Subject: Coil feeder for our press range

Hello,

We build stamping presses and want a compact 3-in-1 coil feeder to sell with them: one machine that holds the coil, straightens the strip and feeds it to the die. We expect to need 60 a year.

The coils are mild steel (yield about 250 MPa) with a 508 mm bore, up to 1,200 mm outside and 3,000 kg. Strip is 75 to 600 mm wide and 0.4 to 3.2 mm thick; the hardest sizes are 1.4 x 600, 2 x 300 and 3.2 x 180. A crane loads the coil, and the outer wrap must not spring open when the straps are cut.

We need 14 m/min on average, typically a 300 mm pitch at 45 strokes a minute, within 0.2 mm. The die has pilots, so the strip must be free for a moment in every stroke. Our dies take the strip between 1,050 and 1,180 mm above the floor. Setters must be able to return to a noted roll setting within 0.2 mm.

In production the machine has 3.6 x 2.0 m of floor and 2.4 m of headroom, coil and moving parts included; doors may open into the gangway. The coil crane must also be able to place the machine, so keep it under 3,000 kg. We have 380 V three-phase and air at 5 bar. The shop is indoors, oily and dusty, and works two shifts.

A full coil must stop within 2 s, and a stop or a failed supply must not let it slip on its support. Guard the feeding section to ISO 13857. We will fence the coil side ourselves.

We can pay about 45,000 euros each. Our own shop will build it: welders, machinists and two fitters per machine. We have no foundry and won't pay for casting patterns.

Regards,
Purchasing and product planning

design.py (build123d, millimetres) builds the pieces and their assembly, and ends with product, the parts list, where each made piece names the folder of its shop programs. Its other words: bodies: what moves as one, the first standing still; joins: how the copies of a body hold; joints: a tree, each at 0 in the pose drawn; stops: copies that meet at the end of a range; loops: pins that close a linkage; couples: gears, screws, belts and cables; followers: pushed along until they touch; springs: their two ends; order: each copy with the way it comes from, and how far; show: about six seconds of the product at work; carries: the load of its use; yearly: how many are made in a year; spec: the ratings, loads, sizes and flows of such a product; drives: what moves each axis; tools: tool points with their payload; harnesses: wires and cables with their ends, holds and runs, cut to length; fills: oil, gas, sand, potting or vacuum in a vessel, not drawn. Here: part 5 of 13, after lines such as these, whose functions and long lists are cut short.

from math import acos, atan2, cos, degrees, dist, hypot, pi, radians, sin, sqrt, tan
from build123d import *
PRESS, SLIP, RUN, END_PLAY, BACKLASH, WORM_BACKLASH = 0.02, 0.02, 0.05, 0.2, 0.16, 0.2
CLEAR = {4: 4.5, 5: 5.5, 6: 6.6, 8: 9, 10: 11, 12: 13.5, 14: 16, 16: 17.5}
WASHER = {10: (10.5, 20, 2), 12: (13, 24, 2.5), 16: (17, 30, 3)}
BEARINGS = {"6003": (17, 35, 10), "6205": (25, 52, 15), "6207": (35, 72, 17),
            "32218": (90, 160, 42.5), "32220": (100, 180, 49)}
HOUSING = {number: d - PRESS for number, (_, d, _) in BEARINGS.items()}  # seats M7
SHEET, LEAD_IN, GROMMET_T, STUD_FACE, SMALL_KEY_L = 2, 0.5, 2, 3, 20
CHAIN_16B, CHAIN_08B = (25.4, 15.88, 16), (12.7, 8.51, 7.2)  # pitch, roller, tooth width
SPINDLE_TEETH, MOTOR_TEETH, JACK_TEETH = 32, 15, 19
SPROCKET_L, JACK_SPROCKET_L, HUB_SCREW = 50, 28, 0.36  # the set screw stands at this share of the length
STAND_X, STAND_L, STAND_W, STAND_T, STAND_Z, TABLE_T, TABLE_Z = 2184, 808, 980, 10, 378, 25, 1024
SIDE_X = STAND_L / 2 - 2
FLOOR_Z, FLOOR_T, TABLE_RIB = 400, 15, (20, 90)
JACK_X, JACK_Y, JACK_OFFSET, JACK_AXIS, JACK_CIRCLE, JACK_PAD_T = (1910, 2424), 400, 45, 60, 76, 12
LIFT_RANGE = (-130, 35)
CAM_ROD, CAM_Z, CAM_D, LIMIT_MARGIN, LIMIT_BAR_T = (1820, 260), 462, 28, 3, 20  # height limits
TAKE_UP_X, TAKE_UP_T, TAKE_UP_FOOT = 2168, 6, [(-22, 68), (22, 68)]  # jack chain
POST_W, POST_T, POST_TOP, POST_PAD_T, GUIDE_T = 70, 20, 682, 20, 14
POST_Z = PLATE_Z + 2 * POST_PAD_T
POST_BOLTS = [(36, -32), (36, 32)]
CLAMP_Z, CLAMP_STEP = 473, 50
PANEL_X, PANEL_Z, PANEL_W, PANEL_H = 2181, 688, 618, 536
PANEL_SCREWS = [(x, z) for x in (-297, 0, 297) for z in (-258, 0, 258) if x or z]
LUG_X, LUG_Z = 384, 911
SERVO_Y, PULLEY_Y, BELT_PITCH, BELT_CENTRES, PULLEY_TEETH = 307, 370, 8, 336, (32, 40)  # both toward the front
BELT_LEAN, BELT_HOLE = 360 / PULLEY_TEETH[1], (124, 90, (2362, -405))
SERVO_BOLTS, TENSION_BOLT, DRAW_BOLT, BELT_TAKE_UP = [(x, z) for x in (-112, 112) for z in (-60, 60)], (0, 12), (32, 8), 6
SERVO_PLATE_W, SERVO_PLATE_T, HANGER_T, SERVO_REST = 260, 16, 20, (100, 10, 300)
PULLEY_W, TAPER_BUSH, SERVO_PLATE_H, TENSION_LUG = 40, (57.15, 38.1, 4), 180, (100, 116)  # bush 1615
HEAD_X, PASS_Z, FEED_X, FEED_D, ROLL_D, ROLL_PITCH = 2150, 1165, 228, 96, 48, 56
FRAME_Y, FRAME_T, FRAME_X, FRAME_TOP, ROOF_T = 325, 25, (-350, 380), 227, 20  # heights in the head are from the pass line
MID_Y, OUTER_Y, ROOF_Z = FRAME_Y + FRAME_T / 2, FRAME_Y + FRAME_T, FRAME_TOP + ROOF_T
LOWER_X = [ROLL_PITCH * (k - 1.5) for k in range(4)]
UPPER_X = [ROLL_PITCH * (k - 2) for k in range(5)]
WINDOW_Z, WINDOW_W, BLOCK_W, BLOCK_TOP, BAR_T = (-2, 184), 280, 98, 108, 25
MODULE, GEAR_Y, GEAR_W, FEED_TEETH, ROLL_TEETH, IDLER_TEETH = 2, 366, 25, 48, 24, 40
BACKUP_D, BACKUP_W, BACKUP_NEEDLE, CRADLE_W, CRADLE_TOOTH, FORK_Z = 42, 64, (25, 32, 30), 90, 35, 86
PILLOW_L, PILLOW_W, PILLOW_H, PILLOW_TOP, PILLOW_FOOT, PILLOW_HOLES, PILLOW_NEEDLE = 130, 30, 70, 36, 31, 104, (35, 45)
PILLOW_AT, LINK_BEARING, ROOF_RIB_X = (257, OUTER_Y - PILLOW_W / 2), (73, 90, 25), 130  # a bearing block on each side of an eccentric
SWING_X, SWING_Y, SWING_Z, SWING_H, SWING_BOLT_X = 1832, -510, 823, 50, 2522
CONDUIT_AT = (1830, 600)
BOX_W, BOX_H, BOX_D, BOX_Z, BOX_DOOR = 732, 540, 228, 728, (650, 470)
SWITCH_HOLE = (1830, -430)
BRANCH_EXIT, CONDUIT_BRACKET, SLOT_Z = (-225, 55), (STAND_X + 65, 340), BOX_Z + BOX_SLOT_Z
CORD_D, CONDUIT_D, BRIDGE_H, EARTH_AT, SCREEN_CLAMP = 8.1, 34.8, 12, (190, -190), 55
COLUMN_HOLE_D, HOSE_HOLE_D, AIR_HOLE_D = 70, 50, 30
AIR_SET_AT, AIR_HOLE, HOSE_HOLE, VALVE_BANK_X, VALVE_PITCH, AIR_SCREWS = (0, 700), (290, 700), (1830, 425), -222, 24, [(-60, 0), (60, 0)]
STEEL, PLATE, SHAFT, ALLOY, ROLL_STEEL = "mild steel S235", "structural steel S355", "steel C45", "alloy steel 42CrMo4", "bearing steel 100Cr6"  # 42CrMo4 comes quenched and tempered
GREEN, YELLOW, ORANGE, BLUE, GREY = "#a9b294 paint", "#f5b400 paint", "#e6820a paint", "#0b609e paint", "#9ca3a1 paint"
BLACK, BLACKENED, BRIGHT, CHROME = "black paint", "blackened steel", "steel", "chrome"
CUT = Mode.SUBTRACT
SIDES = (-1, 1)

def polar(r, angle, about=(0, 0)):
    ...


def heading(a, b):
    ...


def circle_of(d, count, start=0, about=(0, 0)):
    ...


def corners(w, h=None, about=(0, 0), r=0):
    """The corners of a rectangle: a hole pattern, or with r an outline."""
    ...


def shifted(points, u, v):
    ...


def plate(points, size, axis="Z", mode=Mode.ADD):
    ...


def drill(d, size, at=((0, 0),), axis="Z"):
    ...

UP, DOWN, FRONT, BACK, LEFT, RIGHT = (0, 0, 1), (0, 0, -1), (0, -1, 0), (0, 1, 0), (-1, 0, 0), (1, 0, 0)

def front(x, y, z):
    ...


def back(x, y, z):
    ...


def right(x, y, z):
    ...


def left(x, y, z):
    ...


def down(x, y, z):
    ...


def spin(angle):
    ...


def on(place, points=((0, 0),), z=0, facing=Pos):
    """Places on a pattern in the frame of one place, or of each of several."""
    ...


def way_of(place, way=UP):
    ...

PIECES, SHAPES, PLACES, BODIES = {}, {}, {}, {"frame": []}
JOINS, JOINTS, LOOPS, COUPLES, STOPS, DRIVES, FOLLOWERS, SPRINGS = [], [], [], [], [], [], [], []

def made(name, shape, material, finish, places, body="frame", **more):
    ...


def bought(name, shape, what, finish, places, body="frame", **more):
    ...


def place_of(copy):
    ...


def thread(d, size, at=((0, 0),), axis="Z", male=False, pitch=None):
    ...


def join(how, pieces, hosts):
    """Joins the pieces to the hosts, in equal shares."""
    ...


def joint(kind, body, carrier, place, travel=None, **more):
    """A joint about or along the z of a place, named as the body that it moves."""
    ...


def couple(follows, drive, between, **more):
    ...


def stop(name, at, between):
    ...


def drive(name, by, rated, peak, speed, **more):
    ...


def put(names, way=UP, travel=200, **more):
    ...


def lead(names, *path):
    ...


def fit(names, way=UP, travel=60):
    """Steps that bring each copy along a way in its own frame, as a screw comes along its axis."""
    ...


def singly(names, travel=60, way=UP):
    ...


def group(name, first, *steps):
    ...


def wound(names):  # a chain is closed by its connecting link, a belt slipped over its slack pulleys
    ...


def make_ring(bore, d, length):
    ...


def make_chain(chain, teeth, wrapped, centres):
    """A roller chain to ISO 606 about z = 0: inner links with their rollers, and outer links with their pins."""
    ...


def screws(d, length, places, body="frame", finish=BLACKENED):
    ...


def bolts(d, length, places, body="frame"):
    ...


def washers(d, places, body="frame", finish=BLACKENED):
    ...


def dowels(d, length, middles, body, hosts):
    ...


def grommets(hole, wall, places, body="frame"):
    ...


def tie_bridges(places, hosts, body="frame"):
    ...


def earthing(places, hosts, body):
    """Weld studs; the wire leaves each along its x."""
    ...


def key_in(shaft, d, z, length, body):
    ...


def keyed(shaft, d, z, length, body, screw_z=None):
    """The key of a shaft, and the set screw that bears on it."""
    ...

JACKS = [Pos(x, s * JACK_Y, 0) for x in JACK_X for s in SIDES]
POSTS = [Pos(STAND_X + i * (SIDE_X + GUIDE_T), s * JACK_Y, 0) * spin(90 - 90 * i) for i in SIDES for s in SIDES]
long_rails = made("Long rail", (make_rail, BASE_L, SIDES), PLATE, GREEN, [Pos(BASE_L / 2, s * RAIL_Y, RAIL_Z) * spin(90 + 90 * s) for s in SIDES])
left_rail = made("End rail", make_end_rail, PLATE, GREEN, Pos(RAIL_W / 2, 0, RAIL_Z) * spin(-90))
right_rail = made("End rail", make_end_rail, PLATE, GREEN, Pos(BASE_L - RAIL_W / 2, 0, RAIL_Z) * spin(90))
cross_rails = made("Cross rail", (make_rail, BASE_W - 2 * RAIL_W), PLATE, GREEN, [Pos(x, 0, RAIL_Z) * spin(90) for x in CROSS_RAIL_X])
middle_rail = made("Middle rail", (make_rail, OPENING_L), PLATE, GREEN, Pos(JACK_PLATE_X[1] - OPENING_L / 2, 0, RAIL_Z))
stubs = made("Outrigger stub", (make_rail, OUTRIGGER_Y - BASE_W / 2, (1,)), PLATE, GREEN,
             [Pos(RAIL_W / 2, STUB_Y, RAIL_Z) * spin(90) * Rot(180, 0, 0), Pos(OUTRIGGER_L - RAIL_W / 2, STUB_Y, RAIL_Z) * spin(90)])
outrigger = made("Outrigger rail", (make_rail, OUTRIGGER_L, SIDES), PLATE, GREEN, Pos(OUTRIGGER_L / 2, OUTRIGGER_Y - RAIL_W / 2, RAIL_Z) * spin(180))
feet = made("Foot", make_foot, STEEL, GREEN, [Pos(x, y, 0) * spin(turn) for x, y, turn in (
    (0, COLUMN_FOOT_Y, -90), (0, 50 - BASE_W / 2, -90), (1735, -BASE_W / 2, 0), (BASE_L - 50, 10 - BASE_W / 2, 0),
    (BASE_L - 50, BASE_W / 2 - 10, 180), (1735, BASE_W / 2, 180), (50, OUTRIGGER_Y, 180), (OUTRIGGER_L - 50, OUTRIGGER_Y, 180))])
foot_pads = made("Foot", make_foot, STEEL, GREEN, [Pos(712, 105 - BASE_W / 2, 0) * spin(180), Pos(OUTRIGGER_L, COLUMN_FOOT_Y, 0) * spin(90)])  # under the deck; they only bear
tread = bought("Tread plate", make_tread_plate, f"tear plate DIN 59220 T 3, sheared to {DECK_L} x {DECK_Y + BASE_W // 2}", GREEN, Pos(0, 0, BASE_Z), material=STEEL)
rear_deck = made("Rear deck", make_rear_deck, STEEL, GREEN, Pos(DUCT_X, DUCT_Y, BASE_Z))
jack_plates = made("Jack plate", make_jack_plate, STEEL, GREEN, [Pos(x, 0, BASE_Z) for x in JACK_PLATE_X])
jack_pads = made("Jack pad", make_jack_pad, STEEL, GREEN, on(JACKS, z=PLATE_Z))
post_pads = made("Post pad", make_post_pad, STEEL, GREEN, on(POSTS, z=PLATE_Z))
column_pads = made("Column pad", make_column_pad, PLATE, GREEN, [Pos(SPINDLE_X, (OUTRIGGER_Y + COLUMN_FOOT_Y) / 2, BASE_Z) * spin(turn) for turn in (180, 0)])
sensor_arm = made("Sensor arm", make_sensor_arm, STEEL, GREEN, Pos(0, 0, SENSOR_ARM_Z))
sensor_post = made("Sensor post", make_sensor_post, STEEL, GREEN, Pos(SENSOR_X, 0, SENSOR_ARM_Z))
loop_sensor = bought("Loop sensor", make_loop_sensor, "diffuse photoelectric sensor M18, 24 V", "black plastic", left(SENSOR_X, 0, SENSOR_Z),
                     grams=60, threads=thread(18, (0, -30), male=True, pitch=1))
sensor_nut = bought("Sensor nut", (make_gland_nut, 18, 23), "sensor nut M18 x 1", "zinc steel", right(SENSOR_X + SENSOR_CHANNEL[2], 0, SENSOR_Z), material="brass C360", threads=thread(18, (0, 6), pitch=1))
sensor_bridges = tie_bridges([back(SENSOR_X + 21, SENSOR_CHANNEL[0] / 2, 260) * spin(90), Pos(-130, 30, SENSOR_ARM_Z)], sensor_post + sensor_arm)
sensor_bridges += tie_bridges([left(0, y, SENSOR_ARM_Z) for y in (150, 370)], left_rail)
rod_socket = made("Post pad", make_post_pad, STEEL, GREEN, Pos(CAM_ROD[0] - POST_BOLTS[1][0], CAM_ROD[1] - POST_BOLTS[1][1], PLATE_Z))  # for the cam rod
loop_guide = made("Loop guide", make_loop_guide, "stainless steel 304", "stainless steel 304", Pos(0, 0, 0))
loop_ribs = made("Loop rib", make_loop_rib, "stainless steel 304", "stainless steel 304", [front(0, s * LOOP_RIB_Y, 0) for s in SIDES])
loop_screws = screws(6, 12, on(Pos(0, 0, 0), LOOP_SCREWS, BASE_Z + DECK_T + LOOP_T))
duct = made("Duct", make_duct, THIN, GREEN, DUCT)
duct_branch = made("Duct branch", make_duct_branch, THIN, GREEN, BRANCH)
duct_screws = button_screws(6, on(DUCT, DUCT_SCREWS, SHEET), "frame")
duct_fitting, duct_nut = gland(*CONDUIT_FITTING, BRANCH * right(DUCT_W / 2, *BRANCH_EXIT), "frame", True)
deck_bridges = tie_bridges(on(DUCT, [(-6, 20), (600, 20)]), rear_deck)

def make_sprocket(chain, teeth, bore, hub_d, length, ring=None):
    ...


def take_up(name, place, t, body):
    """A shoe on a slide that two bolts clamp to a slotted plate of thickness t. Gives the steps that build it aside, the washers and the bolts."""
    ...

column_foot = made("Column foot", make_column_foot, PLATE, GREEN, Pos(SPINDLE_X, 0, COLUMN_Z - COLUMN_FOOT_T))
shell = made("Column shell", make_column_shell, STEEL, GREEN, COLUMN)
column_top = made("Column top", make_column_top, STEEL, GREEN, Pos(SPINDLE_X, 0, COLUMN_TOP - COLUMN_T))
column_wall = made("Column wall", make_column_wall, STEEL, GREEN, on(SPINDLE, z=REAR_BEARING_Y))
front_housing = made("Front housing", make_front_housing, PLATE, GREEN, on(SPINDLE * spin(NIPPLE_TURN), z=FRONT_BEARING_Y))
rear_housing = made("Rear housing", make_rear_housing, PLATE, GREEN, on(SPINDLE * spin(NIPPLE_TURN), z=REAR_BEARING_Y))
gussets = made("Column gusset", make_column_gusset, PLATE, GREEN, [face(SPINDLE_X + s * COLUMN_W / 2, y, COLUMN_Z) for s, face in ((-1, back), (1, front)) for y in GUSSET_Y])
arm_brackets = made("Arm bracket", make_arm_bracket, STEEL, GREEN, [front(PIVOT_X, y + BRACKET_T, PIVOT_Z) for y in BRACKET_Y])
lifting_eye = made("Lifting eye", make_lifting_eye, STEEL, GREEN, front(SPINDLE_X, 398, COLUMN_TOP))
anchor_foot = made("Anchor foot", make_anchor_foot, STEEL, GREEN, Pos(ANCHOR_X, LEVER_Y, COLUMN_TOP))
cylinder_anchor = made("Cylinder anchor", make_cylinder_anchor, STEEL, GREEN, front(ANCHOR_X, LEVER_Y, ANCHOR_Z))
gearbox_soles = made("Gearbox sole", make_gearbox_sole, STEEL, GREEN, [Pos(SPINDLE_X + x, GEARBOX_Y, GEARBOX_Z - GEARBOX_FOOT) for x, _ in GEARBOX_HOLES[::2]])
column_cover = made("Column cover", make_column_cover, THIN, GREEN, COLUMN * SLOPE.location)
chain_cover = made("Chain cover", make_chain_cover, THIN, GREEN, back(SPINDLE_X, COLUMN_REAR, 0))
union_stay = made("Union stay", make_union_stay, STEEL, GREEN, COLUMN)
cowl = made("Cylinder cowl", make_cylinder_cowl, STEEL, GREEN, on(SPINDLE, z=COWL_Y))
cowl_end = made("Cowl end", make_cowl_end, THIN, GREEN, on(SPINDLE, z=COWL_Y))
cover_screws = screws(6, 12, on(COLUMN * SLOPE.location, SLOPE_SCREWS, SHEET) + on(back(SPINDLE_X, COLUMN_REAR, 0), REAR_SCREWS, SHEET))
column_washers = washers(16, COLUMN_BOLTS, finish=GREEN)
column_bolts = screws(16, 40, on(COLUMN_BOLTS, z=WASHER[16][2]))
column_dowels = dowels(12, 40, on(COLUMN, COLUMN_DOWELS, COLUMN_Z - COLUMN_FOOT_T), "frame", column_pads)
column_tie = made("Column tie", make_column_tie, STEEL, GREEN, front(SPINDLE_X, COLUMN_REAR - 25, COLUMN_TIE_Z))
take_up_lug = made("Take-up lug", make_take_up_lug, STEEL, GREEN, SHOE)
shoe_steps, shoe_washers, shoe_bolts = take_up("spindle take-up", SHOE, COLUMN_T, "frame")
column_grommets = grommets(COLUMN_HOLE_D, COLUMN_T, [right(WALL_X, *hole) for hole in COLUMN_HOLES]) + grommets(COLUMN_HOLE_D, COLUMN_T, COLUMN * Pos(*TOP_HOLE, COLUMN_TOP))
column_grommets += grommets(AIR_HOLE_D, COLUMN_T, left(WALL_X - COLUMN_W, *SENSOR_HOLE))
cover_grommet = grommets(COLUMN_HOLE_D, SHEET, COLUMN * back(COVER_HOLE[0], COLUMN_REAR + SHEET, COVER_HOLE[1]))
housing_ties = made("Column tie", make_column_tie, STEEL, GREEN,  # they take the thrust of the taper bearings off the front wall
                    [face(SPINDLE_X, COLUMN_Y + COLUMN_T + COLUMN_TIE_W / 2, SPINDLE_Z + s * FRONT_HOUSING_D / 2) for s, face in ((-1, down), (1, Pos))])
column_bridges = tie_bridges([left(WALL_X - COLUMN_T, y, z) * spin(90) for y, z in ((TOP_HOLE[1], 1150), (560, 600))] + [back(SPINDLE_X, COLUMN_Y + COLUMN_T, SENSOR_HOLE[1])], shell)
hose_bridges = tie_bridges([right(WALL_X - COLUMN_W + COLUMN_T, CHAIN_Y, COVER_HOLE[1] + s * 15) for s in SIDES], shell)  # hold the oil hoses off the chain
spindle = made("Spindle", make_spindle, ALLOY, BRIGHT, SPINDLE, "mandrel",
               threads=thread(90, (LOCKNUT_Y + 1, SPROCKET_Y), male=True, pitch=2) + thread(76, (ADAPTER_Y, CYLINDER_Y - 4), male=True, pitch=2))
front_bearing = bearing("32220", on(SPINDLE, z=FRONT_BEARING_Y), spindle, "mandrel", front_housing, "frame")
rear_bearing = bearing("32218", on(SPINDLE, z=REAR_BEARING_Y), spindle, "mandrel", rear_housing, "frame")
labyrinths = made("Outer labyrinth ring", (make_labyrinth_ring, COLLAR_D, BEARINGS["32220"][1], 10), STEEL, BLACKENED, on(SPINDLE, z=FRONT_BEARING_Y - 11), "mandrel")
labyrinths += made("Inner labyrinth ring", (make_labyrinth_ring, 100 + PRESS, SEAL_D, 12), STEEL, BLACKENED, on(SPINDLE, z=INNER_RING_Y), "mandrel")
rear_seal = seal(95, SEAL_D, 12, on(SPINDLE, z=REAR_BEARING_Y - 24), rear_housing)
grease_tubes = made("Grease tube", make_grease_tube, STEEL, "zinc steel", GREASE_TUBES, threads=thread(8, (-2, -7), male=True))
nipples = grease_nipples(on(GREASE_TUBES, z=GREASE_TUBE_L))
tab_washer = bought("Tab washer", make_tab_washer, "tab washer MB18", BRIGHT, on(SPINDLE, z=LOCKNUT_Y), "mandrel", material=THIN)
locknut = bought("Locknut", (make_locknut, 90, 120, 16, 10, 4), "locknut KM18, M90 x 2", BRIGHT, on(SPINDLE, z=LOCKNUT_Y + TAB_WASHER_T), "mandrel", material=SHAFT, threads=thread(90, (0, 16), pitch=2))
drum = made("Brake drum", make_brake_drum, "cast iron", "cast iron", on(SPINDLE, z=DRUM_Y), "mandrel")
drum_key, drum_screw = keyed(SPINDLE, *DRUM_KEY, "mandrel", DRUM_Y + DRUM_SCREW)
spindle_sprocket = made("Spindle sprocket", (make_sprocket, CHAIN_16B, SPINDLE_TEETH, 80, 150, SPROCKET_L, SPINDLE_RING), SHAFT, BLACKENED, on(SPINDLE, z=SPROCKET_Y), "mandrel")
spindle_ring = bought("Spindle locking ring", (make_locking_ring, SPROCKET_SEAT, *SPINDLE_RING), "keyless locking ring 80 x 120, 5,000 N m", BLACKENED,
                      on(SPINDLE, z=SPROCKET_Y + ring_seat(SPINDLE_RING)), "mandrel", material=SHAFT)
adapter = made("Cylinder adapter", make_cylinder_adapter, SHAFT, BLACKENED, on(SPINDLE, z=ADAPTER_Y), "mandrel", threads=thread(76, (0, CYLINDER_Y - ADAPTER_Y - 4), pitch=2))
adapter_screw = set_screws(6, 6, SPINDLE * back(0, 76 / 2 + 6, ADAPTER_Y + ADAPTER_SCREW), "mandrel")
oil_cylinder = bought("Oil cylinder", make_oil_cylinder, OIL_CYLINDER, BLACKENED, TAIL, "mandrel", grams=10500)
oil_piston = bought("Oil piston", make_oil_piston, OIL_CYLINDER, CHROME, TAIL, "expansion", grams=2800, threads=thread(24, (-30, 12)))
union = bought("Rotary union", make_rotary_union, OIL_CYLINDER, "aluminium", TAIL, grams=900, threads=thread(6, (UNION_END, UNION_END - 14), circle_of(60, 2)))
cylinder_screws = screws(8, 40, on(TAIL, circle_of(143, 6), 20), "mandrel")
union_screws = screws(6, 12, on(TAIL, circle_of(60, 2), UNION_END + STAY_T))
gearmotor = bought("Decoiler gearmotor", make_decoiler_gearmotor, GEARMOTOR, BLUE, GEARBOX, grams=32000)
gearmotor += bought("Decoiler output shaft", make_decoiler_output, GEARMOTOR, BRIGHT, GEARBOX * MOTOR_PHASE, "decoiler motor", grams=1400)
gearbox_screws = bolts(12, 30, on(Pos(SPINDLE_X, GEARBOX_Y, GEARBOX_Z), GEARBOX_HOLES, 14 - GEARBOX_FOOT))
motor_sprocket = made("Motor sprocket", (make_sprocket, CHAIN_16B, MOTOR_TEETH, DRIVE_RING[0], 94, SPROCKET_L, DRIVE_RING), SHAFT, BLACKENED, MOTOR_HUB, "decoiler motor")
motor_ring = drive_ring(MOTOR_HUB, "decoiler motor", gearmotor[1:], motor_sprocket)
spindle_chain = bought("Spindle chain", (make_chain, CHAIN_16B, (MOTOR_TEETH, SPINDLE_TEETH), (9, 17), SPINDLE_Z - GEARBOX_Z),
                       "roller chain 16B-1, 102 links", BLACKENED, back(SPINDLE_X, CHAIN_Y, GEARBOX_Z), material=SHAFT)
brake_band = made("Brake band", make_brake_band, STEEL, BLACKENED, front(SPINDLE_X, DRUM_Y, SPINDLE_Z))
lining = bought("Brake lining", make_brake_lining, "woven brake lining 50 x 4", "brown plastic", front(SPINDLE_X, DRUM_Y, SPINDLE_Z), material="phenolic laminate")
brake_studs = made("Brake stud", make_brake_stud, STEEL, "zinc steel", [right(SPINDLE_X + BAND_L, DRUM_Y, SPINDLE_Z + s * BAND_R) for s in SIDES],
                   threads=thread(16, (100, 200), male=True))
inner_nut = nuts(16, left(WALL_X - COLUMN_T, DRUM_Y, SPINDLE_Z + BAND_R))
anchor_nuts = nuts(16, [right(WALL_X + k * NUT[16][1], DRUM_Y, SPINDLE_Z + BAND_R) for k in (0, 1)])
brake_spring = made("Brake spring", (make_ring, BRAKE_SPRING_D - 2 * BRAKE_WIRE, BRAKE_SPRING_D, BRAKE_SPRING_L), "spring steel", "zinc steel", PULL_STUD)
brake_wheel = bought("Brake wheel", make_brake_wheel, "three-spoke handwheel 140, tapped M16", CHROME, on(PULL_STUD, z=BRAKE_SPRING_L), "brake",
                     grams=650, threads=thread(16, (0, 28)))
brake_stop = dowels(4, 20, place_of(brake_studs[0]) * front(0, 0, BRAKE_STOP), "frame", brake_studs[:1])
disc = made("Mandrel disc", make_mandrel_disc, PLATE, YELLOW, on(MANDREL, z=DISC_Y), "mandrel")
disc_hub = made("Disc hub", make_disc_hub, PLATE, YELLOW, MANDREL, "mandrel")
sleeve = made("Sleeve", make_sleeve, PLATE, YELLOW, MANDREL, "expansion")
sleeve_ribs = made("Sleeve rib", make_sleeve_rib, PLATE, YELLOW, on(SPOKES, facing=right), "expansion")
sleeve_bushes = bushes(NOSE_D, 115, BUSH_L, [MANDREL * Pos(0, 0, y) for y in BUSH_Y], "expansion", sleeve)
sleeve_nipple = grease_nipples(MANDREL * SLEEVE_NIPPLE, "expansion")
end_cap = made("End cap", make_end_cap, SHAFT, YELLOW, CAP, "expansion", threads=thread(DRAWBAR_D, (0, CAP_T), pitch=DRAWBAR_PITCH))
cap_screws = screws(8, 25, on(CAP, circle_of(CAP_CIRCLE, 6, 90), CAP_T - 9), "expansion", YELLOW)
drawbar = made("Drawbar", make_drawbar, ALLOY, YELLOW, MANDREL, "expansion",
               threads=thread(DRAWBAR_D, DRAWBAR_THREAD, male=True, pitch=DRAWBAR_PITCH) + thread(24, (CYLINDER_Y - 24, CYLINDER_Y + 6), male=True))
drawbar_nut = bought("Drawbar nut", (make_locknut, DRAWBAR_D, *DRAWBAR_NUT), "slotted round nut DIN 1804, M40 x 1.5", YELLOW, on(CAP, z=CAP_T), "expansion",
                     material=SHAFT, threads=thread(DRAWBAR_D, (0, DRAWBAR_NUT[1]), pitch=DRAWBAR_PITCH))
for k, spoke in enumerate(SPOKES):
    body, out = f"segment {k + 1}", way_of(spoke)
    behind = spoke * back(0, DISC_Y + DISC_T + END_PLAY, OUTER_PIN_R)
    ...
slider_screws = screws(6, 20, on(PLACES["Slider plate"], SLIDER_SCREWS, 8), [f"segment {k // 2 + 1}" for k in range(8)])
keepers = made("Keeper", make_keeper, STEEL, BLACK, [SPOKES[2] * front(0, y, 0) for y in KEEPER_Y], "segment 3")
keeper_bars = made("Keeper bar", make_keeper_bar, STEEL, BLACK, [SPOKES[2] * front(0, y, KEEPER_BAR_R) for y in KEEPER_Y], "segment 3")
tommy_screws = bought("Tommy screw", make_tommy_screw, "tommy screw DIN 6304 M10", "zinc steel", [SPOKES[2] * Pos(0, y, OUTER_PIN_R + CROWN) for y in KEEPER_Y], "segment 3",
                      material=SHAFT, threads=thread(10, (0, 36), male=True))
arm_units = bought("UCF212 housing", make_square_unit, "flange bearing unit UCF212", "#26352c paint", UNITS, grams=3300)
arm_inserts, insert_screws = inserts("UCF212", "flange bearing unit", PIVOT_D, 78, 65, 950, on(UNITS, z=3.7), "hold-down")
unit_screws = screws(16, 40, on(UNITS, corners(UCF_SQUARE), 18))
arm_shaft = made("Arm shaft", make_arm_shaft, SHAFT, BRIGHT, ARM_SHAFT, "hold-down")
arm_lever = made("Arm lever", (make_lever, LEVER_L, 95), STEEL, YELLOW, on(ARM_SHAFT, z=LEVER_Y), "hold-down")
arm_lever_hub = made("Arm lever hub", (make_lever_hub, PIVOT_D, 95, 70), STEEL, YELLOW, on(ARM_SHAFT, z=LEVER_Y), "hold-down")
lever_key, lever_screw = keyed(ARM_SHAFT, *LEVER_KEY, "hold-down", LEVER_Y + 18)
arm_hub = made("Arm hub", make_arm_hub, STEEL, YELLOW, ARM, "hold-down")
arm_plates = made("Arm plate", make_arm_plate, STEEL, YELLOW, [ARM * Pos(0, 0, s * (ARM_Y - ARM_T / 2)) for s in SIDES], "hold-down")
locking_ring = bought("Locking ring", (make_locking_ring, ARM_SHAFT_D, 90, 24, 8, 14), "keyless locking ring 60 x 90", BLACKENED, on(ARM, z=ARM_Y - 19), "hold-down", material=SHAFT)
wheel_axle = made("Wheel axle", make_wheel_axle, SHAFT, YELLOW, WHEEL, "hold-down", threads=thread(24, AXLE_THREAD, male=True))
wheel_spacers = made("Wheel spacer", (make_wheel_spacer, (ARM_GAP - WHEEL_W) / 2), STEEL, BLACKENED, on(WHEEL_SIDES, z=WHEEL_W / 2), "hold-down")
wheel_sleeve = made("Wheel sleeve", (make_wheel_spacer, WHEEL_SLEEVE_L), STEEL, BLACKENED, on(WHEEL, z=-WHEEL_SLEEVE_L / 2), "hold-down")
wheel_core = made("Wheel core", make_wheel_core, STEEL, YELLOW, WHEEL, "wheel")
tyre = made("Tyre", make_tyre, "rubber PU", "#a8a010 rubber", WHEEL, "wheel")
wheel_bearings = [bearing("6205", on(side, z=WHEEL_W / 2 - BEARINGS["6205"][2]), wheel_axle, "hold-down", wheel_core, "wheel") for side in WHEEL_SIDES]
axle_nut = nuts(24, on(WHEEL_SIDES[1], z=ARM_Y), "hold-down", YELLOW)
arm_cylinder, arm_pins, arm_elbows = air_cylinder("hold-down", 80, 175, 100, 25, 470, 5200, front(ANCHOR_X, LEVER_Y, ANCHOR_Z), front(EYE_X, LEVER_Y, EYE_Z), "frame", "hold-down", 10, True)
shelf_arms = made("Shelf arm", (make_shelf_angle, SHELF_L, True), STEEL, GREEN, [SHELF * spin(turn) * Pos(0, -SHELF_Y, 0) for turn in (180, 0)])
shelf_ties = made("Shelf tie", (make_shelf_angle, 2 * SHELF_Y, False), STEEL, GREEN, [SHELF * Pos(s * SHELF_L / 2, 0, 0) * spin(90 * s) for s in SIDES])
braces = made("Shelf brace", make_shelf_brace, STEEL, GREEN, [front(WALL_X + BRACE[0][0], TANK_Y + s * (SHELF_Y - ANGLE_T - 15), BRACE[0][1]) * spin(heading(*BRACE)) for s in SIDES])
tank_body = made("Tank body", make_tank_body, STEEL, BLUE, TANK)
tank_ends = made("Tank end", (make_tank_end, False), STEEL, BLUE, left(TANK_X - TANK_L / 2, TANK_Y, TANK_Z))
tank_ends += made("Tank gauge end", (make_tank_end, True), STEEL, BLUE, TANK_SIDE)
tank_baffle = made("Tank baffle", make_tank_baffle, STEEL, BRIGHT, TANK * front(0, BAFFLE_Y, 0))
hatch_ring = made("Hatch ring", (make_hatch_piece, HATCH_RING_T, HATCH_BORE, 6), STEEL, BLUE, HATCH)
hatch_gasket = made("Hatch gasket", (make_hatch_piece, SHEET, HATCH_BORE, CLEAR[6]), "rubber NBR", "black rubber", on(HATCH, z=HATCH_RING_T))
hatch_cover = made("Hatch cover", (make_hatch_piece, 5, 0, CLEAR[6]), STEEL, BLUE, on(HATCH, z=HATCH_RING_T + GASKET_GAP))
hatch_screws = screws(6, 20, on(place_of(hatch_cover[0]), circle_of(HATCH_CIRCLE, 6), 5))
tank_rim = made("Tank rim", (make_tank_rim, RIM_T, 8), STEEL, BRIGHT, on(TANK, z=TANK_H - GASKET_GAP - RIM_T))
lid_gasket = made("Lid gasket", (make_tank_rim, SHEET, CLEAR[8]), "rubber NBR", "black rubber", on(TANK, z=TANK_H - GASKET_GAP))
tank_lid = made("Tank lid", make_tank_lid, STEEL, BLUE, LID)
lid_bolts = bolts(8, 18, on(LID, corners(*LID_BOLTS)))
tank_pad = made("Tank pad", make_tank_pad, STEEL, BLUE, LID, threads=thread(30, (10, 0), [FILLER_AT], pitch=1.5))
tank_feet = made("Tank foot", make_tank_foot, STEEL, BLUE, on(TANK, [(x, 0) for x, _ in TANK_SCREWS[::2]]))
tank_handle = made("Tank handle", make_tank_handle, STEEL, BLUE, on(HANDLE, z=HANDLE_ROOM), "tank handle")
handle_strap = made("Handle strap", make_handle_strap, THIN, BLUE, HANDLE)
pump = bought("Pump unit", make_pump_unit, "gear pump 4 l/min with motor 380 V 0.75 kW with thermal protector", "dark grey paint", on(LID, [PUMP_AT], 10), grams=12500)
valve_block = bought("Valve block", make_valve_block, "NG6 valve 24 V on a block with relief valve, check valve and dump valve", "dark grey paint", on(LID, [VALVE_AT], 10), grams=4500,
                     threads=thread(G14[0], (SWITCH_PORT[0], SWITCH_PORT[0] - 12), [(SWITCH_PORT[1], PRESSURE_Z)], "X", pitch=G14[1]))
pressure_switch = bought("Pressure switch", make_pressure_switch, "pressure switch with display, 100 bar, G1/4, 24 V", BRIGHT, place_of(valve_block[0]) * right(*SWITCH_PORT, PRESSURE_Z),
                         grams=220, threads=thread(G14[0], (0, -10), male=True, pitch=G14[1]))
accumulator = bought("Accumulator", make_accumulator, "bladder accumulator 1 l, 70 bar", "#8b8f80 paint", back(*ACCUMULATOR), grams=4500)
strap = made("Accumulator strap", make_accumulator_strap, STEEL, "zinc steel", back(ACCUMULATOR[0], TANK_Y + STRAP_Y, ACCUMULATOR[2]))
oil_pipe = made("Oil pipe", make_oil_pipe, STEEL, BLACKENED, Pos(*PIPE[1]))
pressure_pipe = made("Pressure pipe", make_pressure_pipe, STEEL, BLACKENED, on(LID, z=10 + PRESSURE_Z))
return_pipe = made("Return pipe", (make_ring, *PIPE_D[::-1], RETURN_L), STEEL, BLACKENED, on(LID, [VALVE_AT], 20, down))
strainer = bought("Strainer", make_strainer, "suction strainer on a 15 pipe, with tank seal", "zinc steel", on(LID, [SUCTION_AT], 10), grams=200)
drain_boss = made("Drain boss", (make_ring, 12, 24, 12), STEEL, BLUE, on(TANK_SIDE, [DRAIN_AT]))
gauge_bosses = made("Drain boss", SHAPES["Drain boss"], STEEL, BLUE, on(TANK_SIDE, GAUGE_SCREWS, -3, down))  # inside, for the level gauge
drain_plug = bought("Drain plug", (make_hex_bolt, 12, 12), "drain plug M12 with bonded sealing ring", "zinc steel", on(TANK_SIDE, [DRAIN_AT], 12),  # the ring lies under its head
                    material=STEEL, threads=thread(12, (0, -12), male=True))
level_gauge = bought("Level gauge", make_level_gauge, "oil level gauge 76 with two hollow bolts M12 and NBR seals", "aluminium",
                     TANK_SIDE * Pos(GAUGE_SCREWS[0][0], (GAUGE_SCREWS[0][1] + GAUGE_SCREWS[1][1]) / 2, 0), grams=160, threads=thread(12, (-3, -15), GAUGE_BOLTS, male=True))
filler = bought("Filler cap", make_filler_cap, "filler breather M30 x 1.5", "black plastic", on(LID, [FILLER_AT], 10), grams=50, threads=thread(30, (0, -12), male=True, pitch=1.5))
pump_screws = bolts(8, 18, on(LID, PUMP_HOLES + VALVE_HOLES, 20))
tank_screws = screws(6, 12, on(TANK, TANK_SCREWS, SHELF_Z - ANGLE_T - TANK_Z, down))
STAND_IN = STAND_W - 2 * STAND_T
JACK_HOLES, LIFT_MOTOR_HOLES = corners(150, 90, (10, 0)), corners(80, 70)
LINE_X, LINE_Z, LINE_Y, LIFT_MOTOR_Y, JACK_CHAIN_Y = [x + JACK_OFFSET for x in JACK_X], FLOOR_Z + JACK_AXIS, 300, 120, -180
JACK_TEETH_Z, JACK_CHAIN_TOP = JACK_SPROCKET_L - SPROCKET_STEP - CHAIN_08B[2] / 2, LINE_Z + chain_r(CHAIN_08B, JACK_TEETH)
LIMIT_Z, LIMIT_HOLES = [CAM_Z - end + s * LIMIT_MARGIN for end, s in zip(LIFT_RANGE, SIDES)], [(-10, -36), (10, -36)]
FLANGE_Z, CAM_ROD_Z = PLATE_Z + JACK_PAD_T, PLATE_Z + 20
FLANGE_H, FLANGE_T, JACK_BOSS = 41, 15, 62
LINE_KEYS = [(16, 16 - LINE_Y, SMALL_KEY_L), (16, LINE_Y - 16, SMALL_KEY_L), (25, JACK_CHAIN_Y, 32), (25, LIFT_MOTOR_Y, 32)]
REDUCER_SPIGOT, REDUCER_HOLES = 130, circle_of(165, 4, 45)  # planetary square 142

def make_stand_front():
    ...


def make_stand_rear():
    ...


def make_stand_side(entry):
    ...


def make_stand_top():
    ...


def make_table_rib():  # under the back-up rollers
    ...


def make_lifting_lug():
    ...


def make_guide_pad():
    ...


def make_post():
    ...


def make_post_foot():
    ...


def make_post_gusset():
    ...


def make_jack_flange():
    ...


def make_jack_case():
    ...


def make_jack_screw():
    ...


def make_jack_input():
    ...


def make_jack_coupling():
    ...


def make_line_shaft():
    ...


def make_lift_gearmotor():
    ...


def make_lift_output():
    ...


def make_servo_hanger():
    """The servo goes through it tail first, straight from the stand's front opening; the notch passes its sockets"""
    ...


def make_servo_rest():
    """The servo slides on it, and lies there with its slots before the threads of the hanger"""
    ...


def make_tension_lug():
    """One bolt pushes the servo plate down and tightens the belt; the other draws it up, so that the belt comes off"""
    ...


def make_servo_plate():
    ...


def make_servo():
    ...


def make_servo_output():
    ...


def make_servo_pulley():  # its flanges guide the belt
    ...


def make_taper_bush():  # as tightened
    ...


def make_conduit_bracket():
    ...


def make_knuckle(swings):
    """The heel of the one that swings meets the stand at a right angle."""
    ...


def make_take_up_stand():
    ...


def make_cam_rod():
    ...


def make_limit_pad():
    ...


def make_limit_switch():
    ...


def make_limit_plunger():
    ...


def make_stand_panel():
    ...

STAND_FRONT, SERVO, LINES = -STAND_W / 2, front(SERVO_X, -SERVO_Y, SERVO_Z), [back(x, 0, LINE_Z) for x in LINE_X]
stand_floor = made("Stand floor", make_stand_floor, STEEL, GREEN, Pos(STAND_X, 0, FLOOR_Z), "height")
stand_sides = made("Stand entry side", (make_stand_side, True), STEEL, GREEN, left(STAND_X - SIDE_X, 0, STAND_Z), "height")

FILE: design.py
stand_sides += made("Stand exit side", (make_stand_side, False), STEEL, GREEN, right(STAND_X + SIDE_X, 0, STAND_Z), "height")
stand_faces = made("Stand front", make_stand_front, STEEL, GREEN, front(STAND_X, STAND_FRONT, STAND_Z), "height",
                   threads=thread(40, (0, -STAND_T), shifted([CONDUIT_AT], -STAND_X, -STAND_Z), pitch=1.5))
stand_faces += made("Stand rear", make_stand_rear, STEEL, GREEN, back(STAND_X, -STAND_FRONT, STAND_Z), "height")
stand_top = made("Stand top", make_stand_top, STEEL, GREEN, Pos(STAND_X, 0, TABLE_Z), "height")
table_rib = made("Table rib", make_table_rib, STEEL, GREEN, right(HEAD_X, 0, TABLE_Z - TABLE_T), "height")
lugs = made("Lifting lug", make_lifting_lug, STEEL, GREEN, [face(STAND_X + i * LUG_X, s * STAND_W / 2, LUG_Z) for s, face in ((-1, left), (1, right)) for i in SIDES], "height")
guide_pads = made("Guide pad", make_guide_pad, STEEL, GREEN, on(POSTS, [(-GUIDE_T, 0)], STAND_Z, right), "height")
servo_hanger = made("Servo hanger", make_servo_hanger, STEEL, GREEN, SERVO, "height")
servo_rest = made("Servo rest", make_servo_rest, STEEL, GREEN, SERVO, "height")
stand_panel = made("Stand panel", make_stand_panel, STEEL, GREEN, front(PANEL_X, STAND_FRONT, PANEL_Z), "height")

panel_screws = screws(6, 12, on(PLACES["Stand panel"], PANEL_SCREWS, 3), "height")
for plate_name in stand_floor + stand_top:
    join("weld", stand_sides + stand_faces, [plate_name])
join("weld", stand_sides * 2, stand_faces)
KNUCKLE = Pos(SWING_X, SWING_Y, SWING_Z - SWING_H / 2)
fixed_knuckle = made("Fixed knuckle", (make_knuckle, False), STEEL, GREEN, on(KNUCKLE, z=-SWING_H), "height")
bar_rest = made("Bar rest", (make_ring, CLEAR[10], 30, 10), STEEL, GREEN, front(SWING_BOLT_X, STAND_FRONT, SWING_Z), "height")
join("weld", fixed_knuckle + bar_rest, stand_faces[:1])
join("weld", lugs, stand_faces)
join("weld", guide_pads, stand_sides)
conduit_bracket = made("Conduit bracket", make_conduit_bracket, STEEL, GREEN, front(*CONDUIT_BRACKET, SLOT_Z), "height", threads=thread(40, (0, -8), pitch=1.5))
stand_bridges = tie_bridges([front(x, STAND_IN / 2, z) * spin(90) for x, z in ((HOSE_HOLE[0], 880), (CONDUIT_BRACKET[0], 660))], stand_faces[1:], "height")
stand_bridges += tie_bridges(right(STAND_X - SIDE_X + STAND_T, -160, 660), stand_sides[:1], "height")
stand_bridges += tie_bridges([front(x, STAND_IN / 2, z) for x, z in ((1880, 690), (2060, 690), (2040, 620))], stand_faces[1:], "height")
join("weld", servo_hanger + table_rib, stand_top)
join("weld", conduit_bracket, stand_floor)
stand_stud = earthing(back(STAND_X, -STAND_FRONT, BOX_Z) * Pos(*EARTH_AT) * spin(90), stand_faces[1:], "height")  # it stands through the back of the box

post_feet = made("Post foot", make_post_foot, STEEL, GREEN, on(POSTS, z=POST_Z - POST_PAD_T))
posts = made("Post", make_post, STEEL, GREEN, on(POSTS, z=POST_Z, facing=right))
post_gussets = made("Post gusset", make_post_gusset, STEEL, GREEN, on(POSTS, [(POST_T, 17.5)], POST_Z, front))
post_screws = screws(12, 35, on(POSTS, POST_BOLTS, POST_Z), finish=GREEN)
CLAMPS = [post * right(POST_T, 0, CLAMP_Z + k * CLAMP_STEP) for post in POSTS for k in (2, 0)]
clamp_washers = washers(12, CLAMPS, "height", GREEN)
clamp_screws = screws(12, 35, on(CLAMPS, z=WASHER[12][2]), "height", GREEN)
join("weld", posts, post_feet)
join("weld", post_gussets, posts)

# All four jacks stand alike, with the worm on the exit side of the screw, so that the two shafts, which the chain turns the same way, lift together.
JACK, JACK_CASES = "worm gearbox jack 25 kN, 6:1, with lead screw Tr30 x 6", on(JACKS, z=FLOOR_Z)
LINE_BODIES, LIFT_MOTOR = ["entry jack shaft", "exit jack shaft"], "worm gearbox 050, 10:1, with motor 380 V 0.37 kW"
JACK_INPUTS = [face(x, s * JACK_Y, LINE_Z) for x in LINE_X for s, face in ((-1, back), (1, front))]
jack_flanges = made("Jack flange", make_jack_flange, STEEL, GREEN, on(JACKS, z=FLANGE_Z))
flange_screws = screws(10, 25, on(JACKS, circle_of(JACK_CIRCLE, 4, 30), FLANGE_Z + FLANGE_T), finish=GREEN)
jack_cases = bought("Jack case", make_jack_case, JACK, GREEN, JACK_CASES, "height", grams=7500)
jack_screws = bought("Jack screw", make_jack_screw, JACK, BRIGHT, on(JACKS, z=FLANGE_Z), grams=1700)
jack_inputs = bought("Jack input", make_jack_input, JACK, BRIGHT, JACK_INPUTS, [LINE_BODIES[k // 2] for k in range(4)], grams=300)
jack_pins = dowels(6, 40, on(JACKS, z=FLANGE_Z + 28, facing=front), "frame", jack_flanges)
jack_bolts = screws(12, 35, on(JACK_CASES, JACK_HOLES, 15), "height", GREEN)
line_shafts = made("Line shaft", make_line_shaft, SHAFT, BRIGHT, LINES, LINE_BODIES)
couplings = made("Jack coupling", make_jack_coupling, SHAFT, BLACKENED, on(JACK_INPUTS, z=JACK_Y - LINE_Y), [LINE_BODIES[k // 2] for k in range(4)])
input_keys = [keyed(place, 16, JACK_Y - LINE_Y - 16, SMALL_KEY_L, LINE_BODIES[k // 2]) for k, place in enumerate(JACK_INPUTS)]
line_keys = [keyed(place, 16, JACK_Y - LINE_Y + 16, SMALL_KEY_L, LINE_BODIES[k // 2]) for k, place in enumerate(JACK_INPUTS)]
jack_sprockets = made("Jack sprocket", (make_sprocket, CHAIN_08B, JACK_TEETH, 25, 52, JACK_SPROCKET_L), SHAFT, BLACKENED,
                      [face(x, JACK_CHAIN_Y + s * JACK_TEETH_Z, LINE_Z) for s, face, x in zip(SIDES, (back, front), LINE_X)], LINE_BODIES)
chain_keys = [keyed(line, *LINE_KEYS[2], body, JACK_CHAIN_Y + s * (JACK_TEETH_Z - JACK_SPROCKET_L * HUB_SCREW)) for s, line, body in zip(SIDES, LINES, LINE_BODIES)]
jack_chain = bought("Jack chain", (make_chain, CHAIN_08B, (JACK_TEETH, JACK_TEETH), (11, 11), LINE_X[1] - LINE_X[0]), "roller chain 08B-1, 100 links", BLACKENED,
                    LINES[0] * Pos(0, 0, JACK_CHAIN_Y) * spin(90), "height", material=SHAFT)
lift_motor = bought("Lift gearmotor", make_lift_gearmotor, LIFT_MOTOR, BLUE, on(LINES[0], z=LIFT_MOTOR_Y), "height", grams=9800)
lift_motor += bought("Lift output hub", make_lift_output, LIFT_MOTOR, BRIGHT, on(LINES[0], z=LIFT_MOTOR_Y), LINE_BODIES[0], grams=550)
lift_key = key_in(LINES[0], *LINE_KEYS[3], LINE_BODIES[0])
lift_screws = bolts(8, 18, on(Pos(LINE_X[0], LIFT_MOTOR_Y, FLOOR_Z), LIFT_MOTOR_HOLES, 10), "height")
joint("slide", "height", "frame", Pos(STAND_X, 0, CLAMP_Z), LIFT_RANGE)  # the eight clamp screws of the posts are slackened first
stop("height", LIFT_RANGE[0], [jack_cases[0], jack_flanges[0]])
stop("height", LIFT_RANGE[1], [clamp_screws[0], posts[0]])
for line, body in zip(LINES, LINE_BODIES):
    joint("hinge", body, "height", line)
couple(LINE_BODIES[0], "height", [jack_inputs[0], jack_cases[0]], ratio=360, unit=True)
couple(LINE_BODIES[1], LINE_BODIES[0], jack_sprockets[::-1], belt=jack_chain[0])
drive("height", lift_motor, 29000, 52000, 2.3)  # with a lead angle of 4 degrees the jack screws lock themselves

JACK_SHOE = Plane((TAKE_UP_X, JACK_CHAIN_Y, JACK_CHAIN_TOP), UP, FRONT).location
take_up_stand = made("Take-up stand", make_take_up_stand, STEEL, GREEN, JACK_SHOE, "height")
jack_shoe_steps, jack_shoe_washers, jack_shoe_bolts = take_up("jack shoe", JACK_SHOE, TAKE_UP_T, "height")
take_up_screws = screws(8, 16, [Pos(TAKE_UP_X + x, JACK_CHAIN_Y - out, FLOOR_Z + TAKE_UP_T) for x, out in TAKE_UP_FOOT], "height")

# A cam on the base presses one of two switches in the stand by 2, just before each end of the travel.
LIMIT_SWITCH, LIMIT_BODIES = "roller plunger limit switch 24 V, one opener, with lead", ["low limit", "high limit"]
LIMITS = [Plane((CAM_ROD[0], CAM_ROD[1] + CAM_D / 2 - 2, z), UP, FRONT).location for z in LIMIT_Z]
cam_rod = made("Cam rod", make_cam_rod, STEEL, "zinc steel", Pos(*CAM_ROD, CAM_ROD_Z), threads=thread(12, (-18, -3), male=True))
limit_pads = made("Limit pad", make_limit_pad, STEEL, GREEN, LIMITS, "height")
limit_switches = bought("Limit switch", make_limit_switch, LIMIT_SWITCH, "black plastic", LIMITS, "height", grams=90)
limit_plungers = bought("Limit plunger", make_limit_plunger, LIMIT_SWITCH, BRIGHT, LIMITS, LIMIT_BODIES, grams=12)
limit_screws = screws(4, 20, [limit * front(x, -8, z) for limit in LIMITS for x, z in LIMIT_HOLES], "height")
stand_grommets = grommets(AIR_HOLE_D, STAND_T, left(STAND_X - SIDE_X, *AIR_HOLE), "height") + grommets(HOSE_HOLE_D, TABLE_T, on(Pos(0, 0, TABLE_Z), [HOSE_HOLE, SWITCH_HOLE]), "height")
join("weld", limit_pads, stand_sides[:1])
for limit, body, plunger in zip(LIMITS, LIMIT_BODIES, limit_plungers):
    joint("slide", body, "height", limit, (-4, 0))
    FOLLOWERS.append({"joint": body, "between": [plunger, cam_rod[0]], "toward": 1})

SERVO_UNIT, BELT = "servo motor 380 V 2.9 kW, 18.6 N m, with planetary gearbox 142, 7:1", SERVO * spin(-BELT_LEAN)
servo_plate = made("Servo plate", make_servo_plate, STEEL, GREEN, SERVO, "height")
servo = bought("Servo gearmotor", make_servo, SERVO_UNIT, BLACK, SERVO * spin(180), "height", grams=31000)
servo += bought("Servo output shaft", make_servo_output, SERVO_UNIT, BRIGHT, BELT, "servo", grams=1600)
reducer_screws = screws(10, 25, on(SERVO, REDUCER_HOLES, -15, down), "height", GREEN)
servo_screws = screws(12, 35, on(SERVO, SERVO_BOLTS, SERVO_PLATE_T + WASHER[12][2]), "height", GREEN)
servo_washers = washers(12, on(SERVO, SERVO_BOLTS, SERVO_PLATE_T), "height", GREEN)
servo_pulley = bought("Servo pulley", make_servo_pulley, "flanged timing pulley 32-8M-30 for a taper bush 1615", BRIGHT, on(BELT, z=PULLEY_Y - SERVO_Y), "servo", material=SHAFT)
taper_bush = bought("Taper bush", make_taper_bush, "taper bush 1615, bore 40, with its screws", BLACKENED, place_of(servo_pulley[0]), "servo", material="cast iron")
servo_key = key_in(BELT, 40, PULLEY_Y + 20 - SERVO_Y, 32, "servo")
tension_lug = made("Tension lug", make_tension_lug, STEEL, GREEN, SERVO, "height")
tension_bolts = bolts(12, 30, SERVO * back(TENSION_BOLT[0], SERVO_PLATE_H / 2 + 30, TENSION_BOLT[1]), "height")
tension_bolts += screws(8, 40, SERVO * back(DRAW_BOLT[0], TENSION_LUG[1], DRAW_BOLT[1]), "height")
join("press", 2 * taper_bush, servo[1:] + servo_pulley)  # its screws draw the cone in
join("weld", tension_lug + servo_rest, servo_hanger)
joint("hinge", "servo", "height", SERVO)


def through_front(names, *moves, at=None, out=2060):
    """The way into the stand: these moves from the place, then to a clear lane beside the servo's hanger and out of the front opening."""
    x = at or sum(place_of(name).position.X for name in names) / len(names)
    return lead(names, *moves, (out - x - sum(move[0] for move in moves), 0, 0), (0, -1200, 0))


def jack_line(k):
    """A line shaft goes in first; its couplings are slid back while the jacks are lowered."""
    ends = (2 * k, 2 * k + 1)
    steps = group(f"line {k + 1}", [line_shafts[k]], put(chain_keys[k][0] + [line_keys[n][0][0] for n in ends] + (lift_key if k == 0 else [])),
                  put([jack_sprockets[k]], FRONT), fit(chain_keys[k][1]), put(lift_motor, BACK, 300) if k == 0 else [], fit([couplings[n] for n in ends], DOWN))
    steps += through_front([f"@line {k + 1}"], (0, 0, 60), at=LINE_X[k], out=2080)
    for n, s in zip(ends, SIDES):
        steps += group(f"jack {n + 1}", [jack_cases[n], jack_screws[n], jack_inputs[n]], put(input_keys[n][0]))
        steps += through_front([f"@jack {n + 1}"], (0, 0, 232), (0, -10 if n == 2 else -s * 110, 0), (0, 0, 135), at=JACK_X[k])
        steps[-1]["aside"] = {couplings[n]: [0, -s * 32, 0]}
        steps += through_front(jack_bolts[4 * n:4 * n + 4], (0, 0, 180), out=PANEL_X) + through_front(line_keys[n][1] + input_keys[n][1], (0, 0, 100))
    return steps


STAND_ORDER = [
    *group("stand", stand_floor, put(conduit_bracket), fit(stand_sides), fit(stand_faces), fit(guide_pads + stand_bridges + stand_stud), put(limit_pads, RIGHT), fit(lugs, RIGHT), put(fixed_knuckle + bar_rest, FRONT),
           group("stand top", stand_top, put(servo_hanger + table_rib, DOWN), put(tension_lug + servo_rest, FRONT, 350)), put(["@stand top"], UP, 400), jack_line(0), jack_line(1),
           *[through_front([bolt], (0, 0, 21), (0, 2 * y, 0), (0, 0, 100)) for bolt, (_, y) in zip(lift_screws, LIFT_MOTOR_HOLES)], wound(jack_chain),
           jack_shoe_steps, group("jack take-up", take_up_stand, put(["@jack shoe"], BACK), fit(jack_shoe_washers), fit(jack_shoe_bolts)),
           through_front(["@jack take-up"], (0, 0, 80), at=TAKE_UP_X), through_front(take_up_screws, (0, 0, 80)),
           group("servo", servo_plate, put(servo, BACK), singly(reducer_screws, 35), fit(servo_key, BACK), put(servo_pulley, FRONT), fit(taper_bush)),
           lead(["@servo"], (0, 0, -BELT_TAKE_UP), (0, -700, 0)), fit(servo_washers), fit(servo_screws, UP, 250),
           lead(tension_bolts, (0, 0, 42), (0, -120, 0), (0, 0, -60), (0, -200, 0))),
    *put(jack_flanges), *fit(flange_screws), *put(cam_rod), *put(["@stand"], UP, 300), *fit(jack_pins + stand_grommets),
    *through_front(limit_switches + limit_plungers, (0, 4, 0), (0, 0, 290)), *through_front(limit_screws, (30, 0, 0), (0, 0, 290))]
for k in range(4):
    STAND_ORDER += group(f"post {k + 1}", [post_feet[k]], put([posts[k]]), fit([post_gussets[k]], RIGHT)) + put([f"@post {k + 1}"], way_of(POSTS[k], RIGHT), 20)
STAND_ORDER += fit(post_screws + clamp_washers) + fit(clamp_screws)


# ---- Head: frame and lower rolls
FEED_AT, ROLL_AT, UPPER_AT = [(s * FEED_X, -FEED_D / 2) for s in SIDES], [(x, -ROLL_D / 2) for x in LOWER_X], [(x, ROLL_D / 2) for x in UPPER_X]
FRAME_FOOT, JOURNAL_D, GEAR_END, CAP_PLATE_T = TABLE_Z - PASS_Z, 25, GEAR_Y + 39, 8
ROLL_END, CURL_D, IDLER_STUD_L = OUTER_Y + 2, 38, GEAR_Y + GEAR_W + END_PLAY - OUTER_Y
SEAT_Y, BODY_Y = OUTER_Y - BEARINGS["6207"][2], FRAME_Y - END_PLAY
BLOCK_SCREWS, ARCH_SCREWS = (-30, 30), (-18, 18)
NEEDLE_W, FEED_SEAT, CUP_SEAT = 24, 35 + PRESS / 4, BACKUP_NEEDLE[1] - PRESS
THRUST_T, THRUST_H, THRUST_BORE, THRUST_SUNK = 5, 38, 28, FRAME_T - NEEDLE_W
BARREL_Y = FRAME_Y + THRUST_SUNK - THRUST_T - END_PLAY
ROLL_BAR_W, ROLL_BAR_FOOT, ROLL_BAR_FLANGE, ROLL_BAR_SCREWS = 228, -52, (-80, 10), [(-70, -67), (70, -67)]
CRADLE_SCREW, CRADLE_DOWEL, PIN_LOCK, CUP_OVERSIZE = (20, 25), (20, -25), 39, 0.03
CURL_SEAT, CURL_LIP = BEARINGS["6205"][0] + PRESS / 2, 46
ROLL_SEAT = {-1: BEARINGS["6207"][1] + SLIP, 1: HOUSING["6207"]}  # the front bearings of the driven rolls float, the rear ones locate them
PILLOW_SCREWS = [hole for y in PILLOW_AT for hole in corners(PILLOW_HOLES, 2 * y)]


def idler_at(a, teeth_a, b, teeth_b, teeth):
    """The centre of an idler that meshes with two gears from below; a lies left of b."""
    ra, rb, d = MODULE * (teeth_a + teeth) / 2, MODULE * (teeth_b + teeth) / 2, dist(a, b)
    return polar(ra, heading(a, b) - degrees(acos((ra**2 + d**2 - rb**2) / (2 * ra * d))), a)


DRIVEN = [("pinch", FEED_AT[0], FEED_TEETH), *[(f"lower roll {k + 1}", at, ROLL_TEETH) for k, at in enumerate(ROLL_AT)], ("feed", FEED_AT[1], FEED_TEETH)]
IDLERS = [(f"idler {k + 1}", idler_at(*a[1:], *b[1:], teeth), teeth)
          for k, (a, b, teeth) in enumerate(zip(DRIVEN, DRIVEN[1:], [IDLER_TEETH, *[ROLL_TEETH] * 3, IDLER_TEETH]))]


def thrust_outline(count, play=0):
    return corners((count - 1) * ROLL_PITCH + ROLL_D - 6 + play, THRUST_H + play, r=10)


def needle_seats(s, at):
    """Plain bores for the needle cups, and the recess for the thrust plate in the inner face, which is on the side s."""
    drill(CUP_SEAT, 3 * FRAME_T, at)
    plate(shifted(thrust_outline(len(at), 2 * END_PLAY), 0, at[0][1]), (s * FRAME_T / 2, s * (FRAME_T / 2 - THRUST_SUNK)), mode=CUT)


def make_thrust_plate(count):
    """The ends of the barrels run on it, with 1.3 MPa when the strip pulls aside, and keep it in its recess"""
    with BuildPart() as p:
        plate(thrust_outline(count), (0, THRUST_T))  # cut from graphite-plugged wear plate
        with GridLocations(ROLL_PITCH, 0, count, 1):
            Hole(THRUST_BORE / 2)
    return p.part


def make_roll_bar():
    """It holds the front bearings of the lower straightening rolls, and stands in a notch of the side plate. With it off, the rolls draw out to the front"""
    half, (low, t) = ROLL_BAR_W / 2 - SLIP, ROLL_BAR_FLANGE
    with BuildPart() as p:
        plate([(-half, ROLL_BAR_FOOT, 6), (half, ROLL_BAR_FOOT, 6), (half, WINDOW_Z[0]), (-half, WINDOW_Z[0])], FRAME_T)
        plate([(-half, low, 6), (half, low, 6), (half, WINDOW_Z[0]), (-half, WINDOW_Z[0])], (FRAME_T / 2, FRAME_T / 2 + t))
        needle_seats(-1, ROLL_AT)
        drill(CLEAR[10], (FRAME_T / 2, FRAME_T / 2 + t), ROLL_BAR_SCREWS)
    return p.part
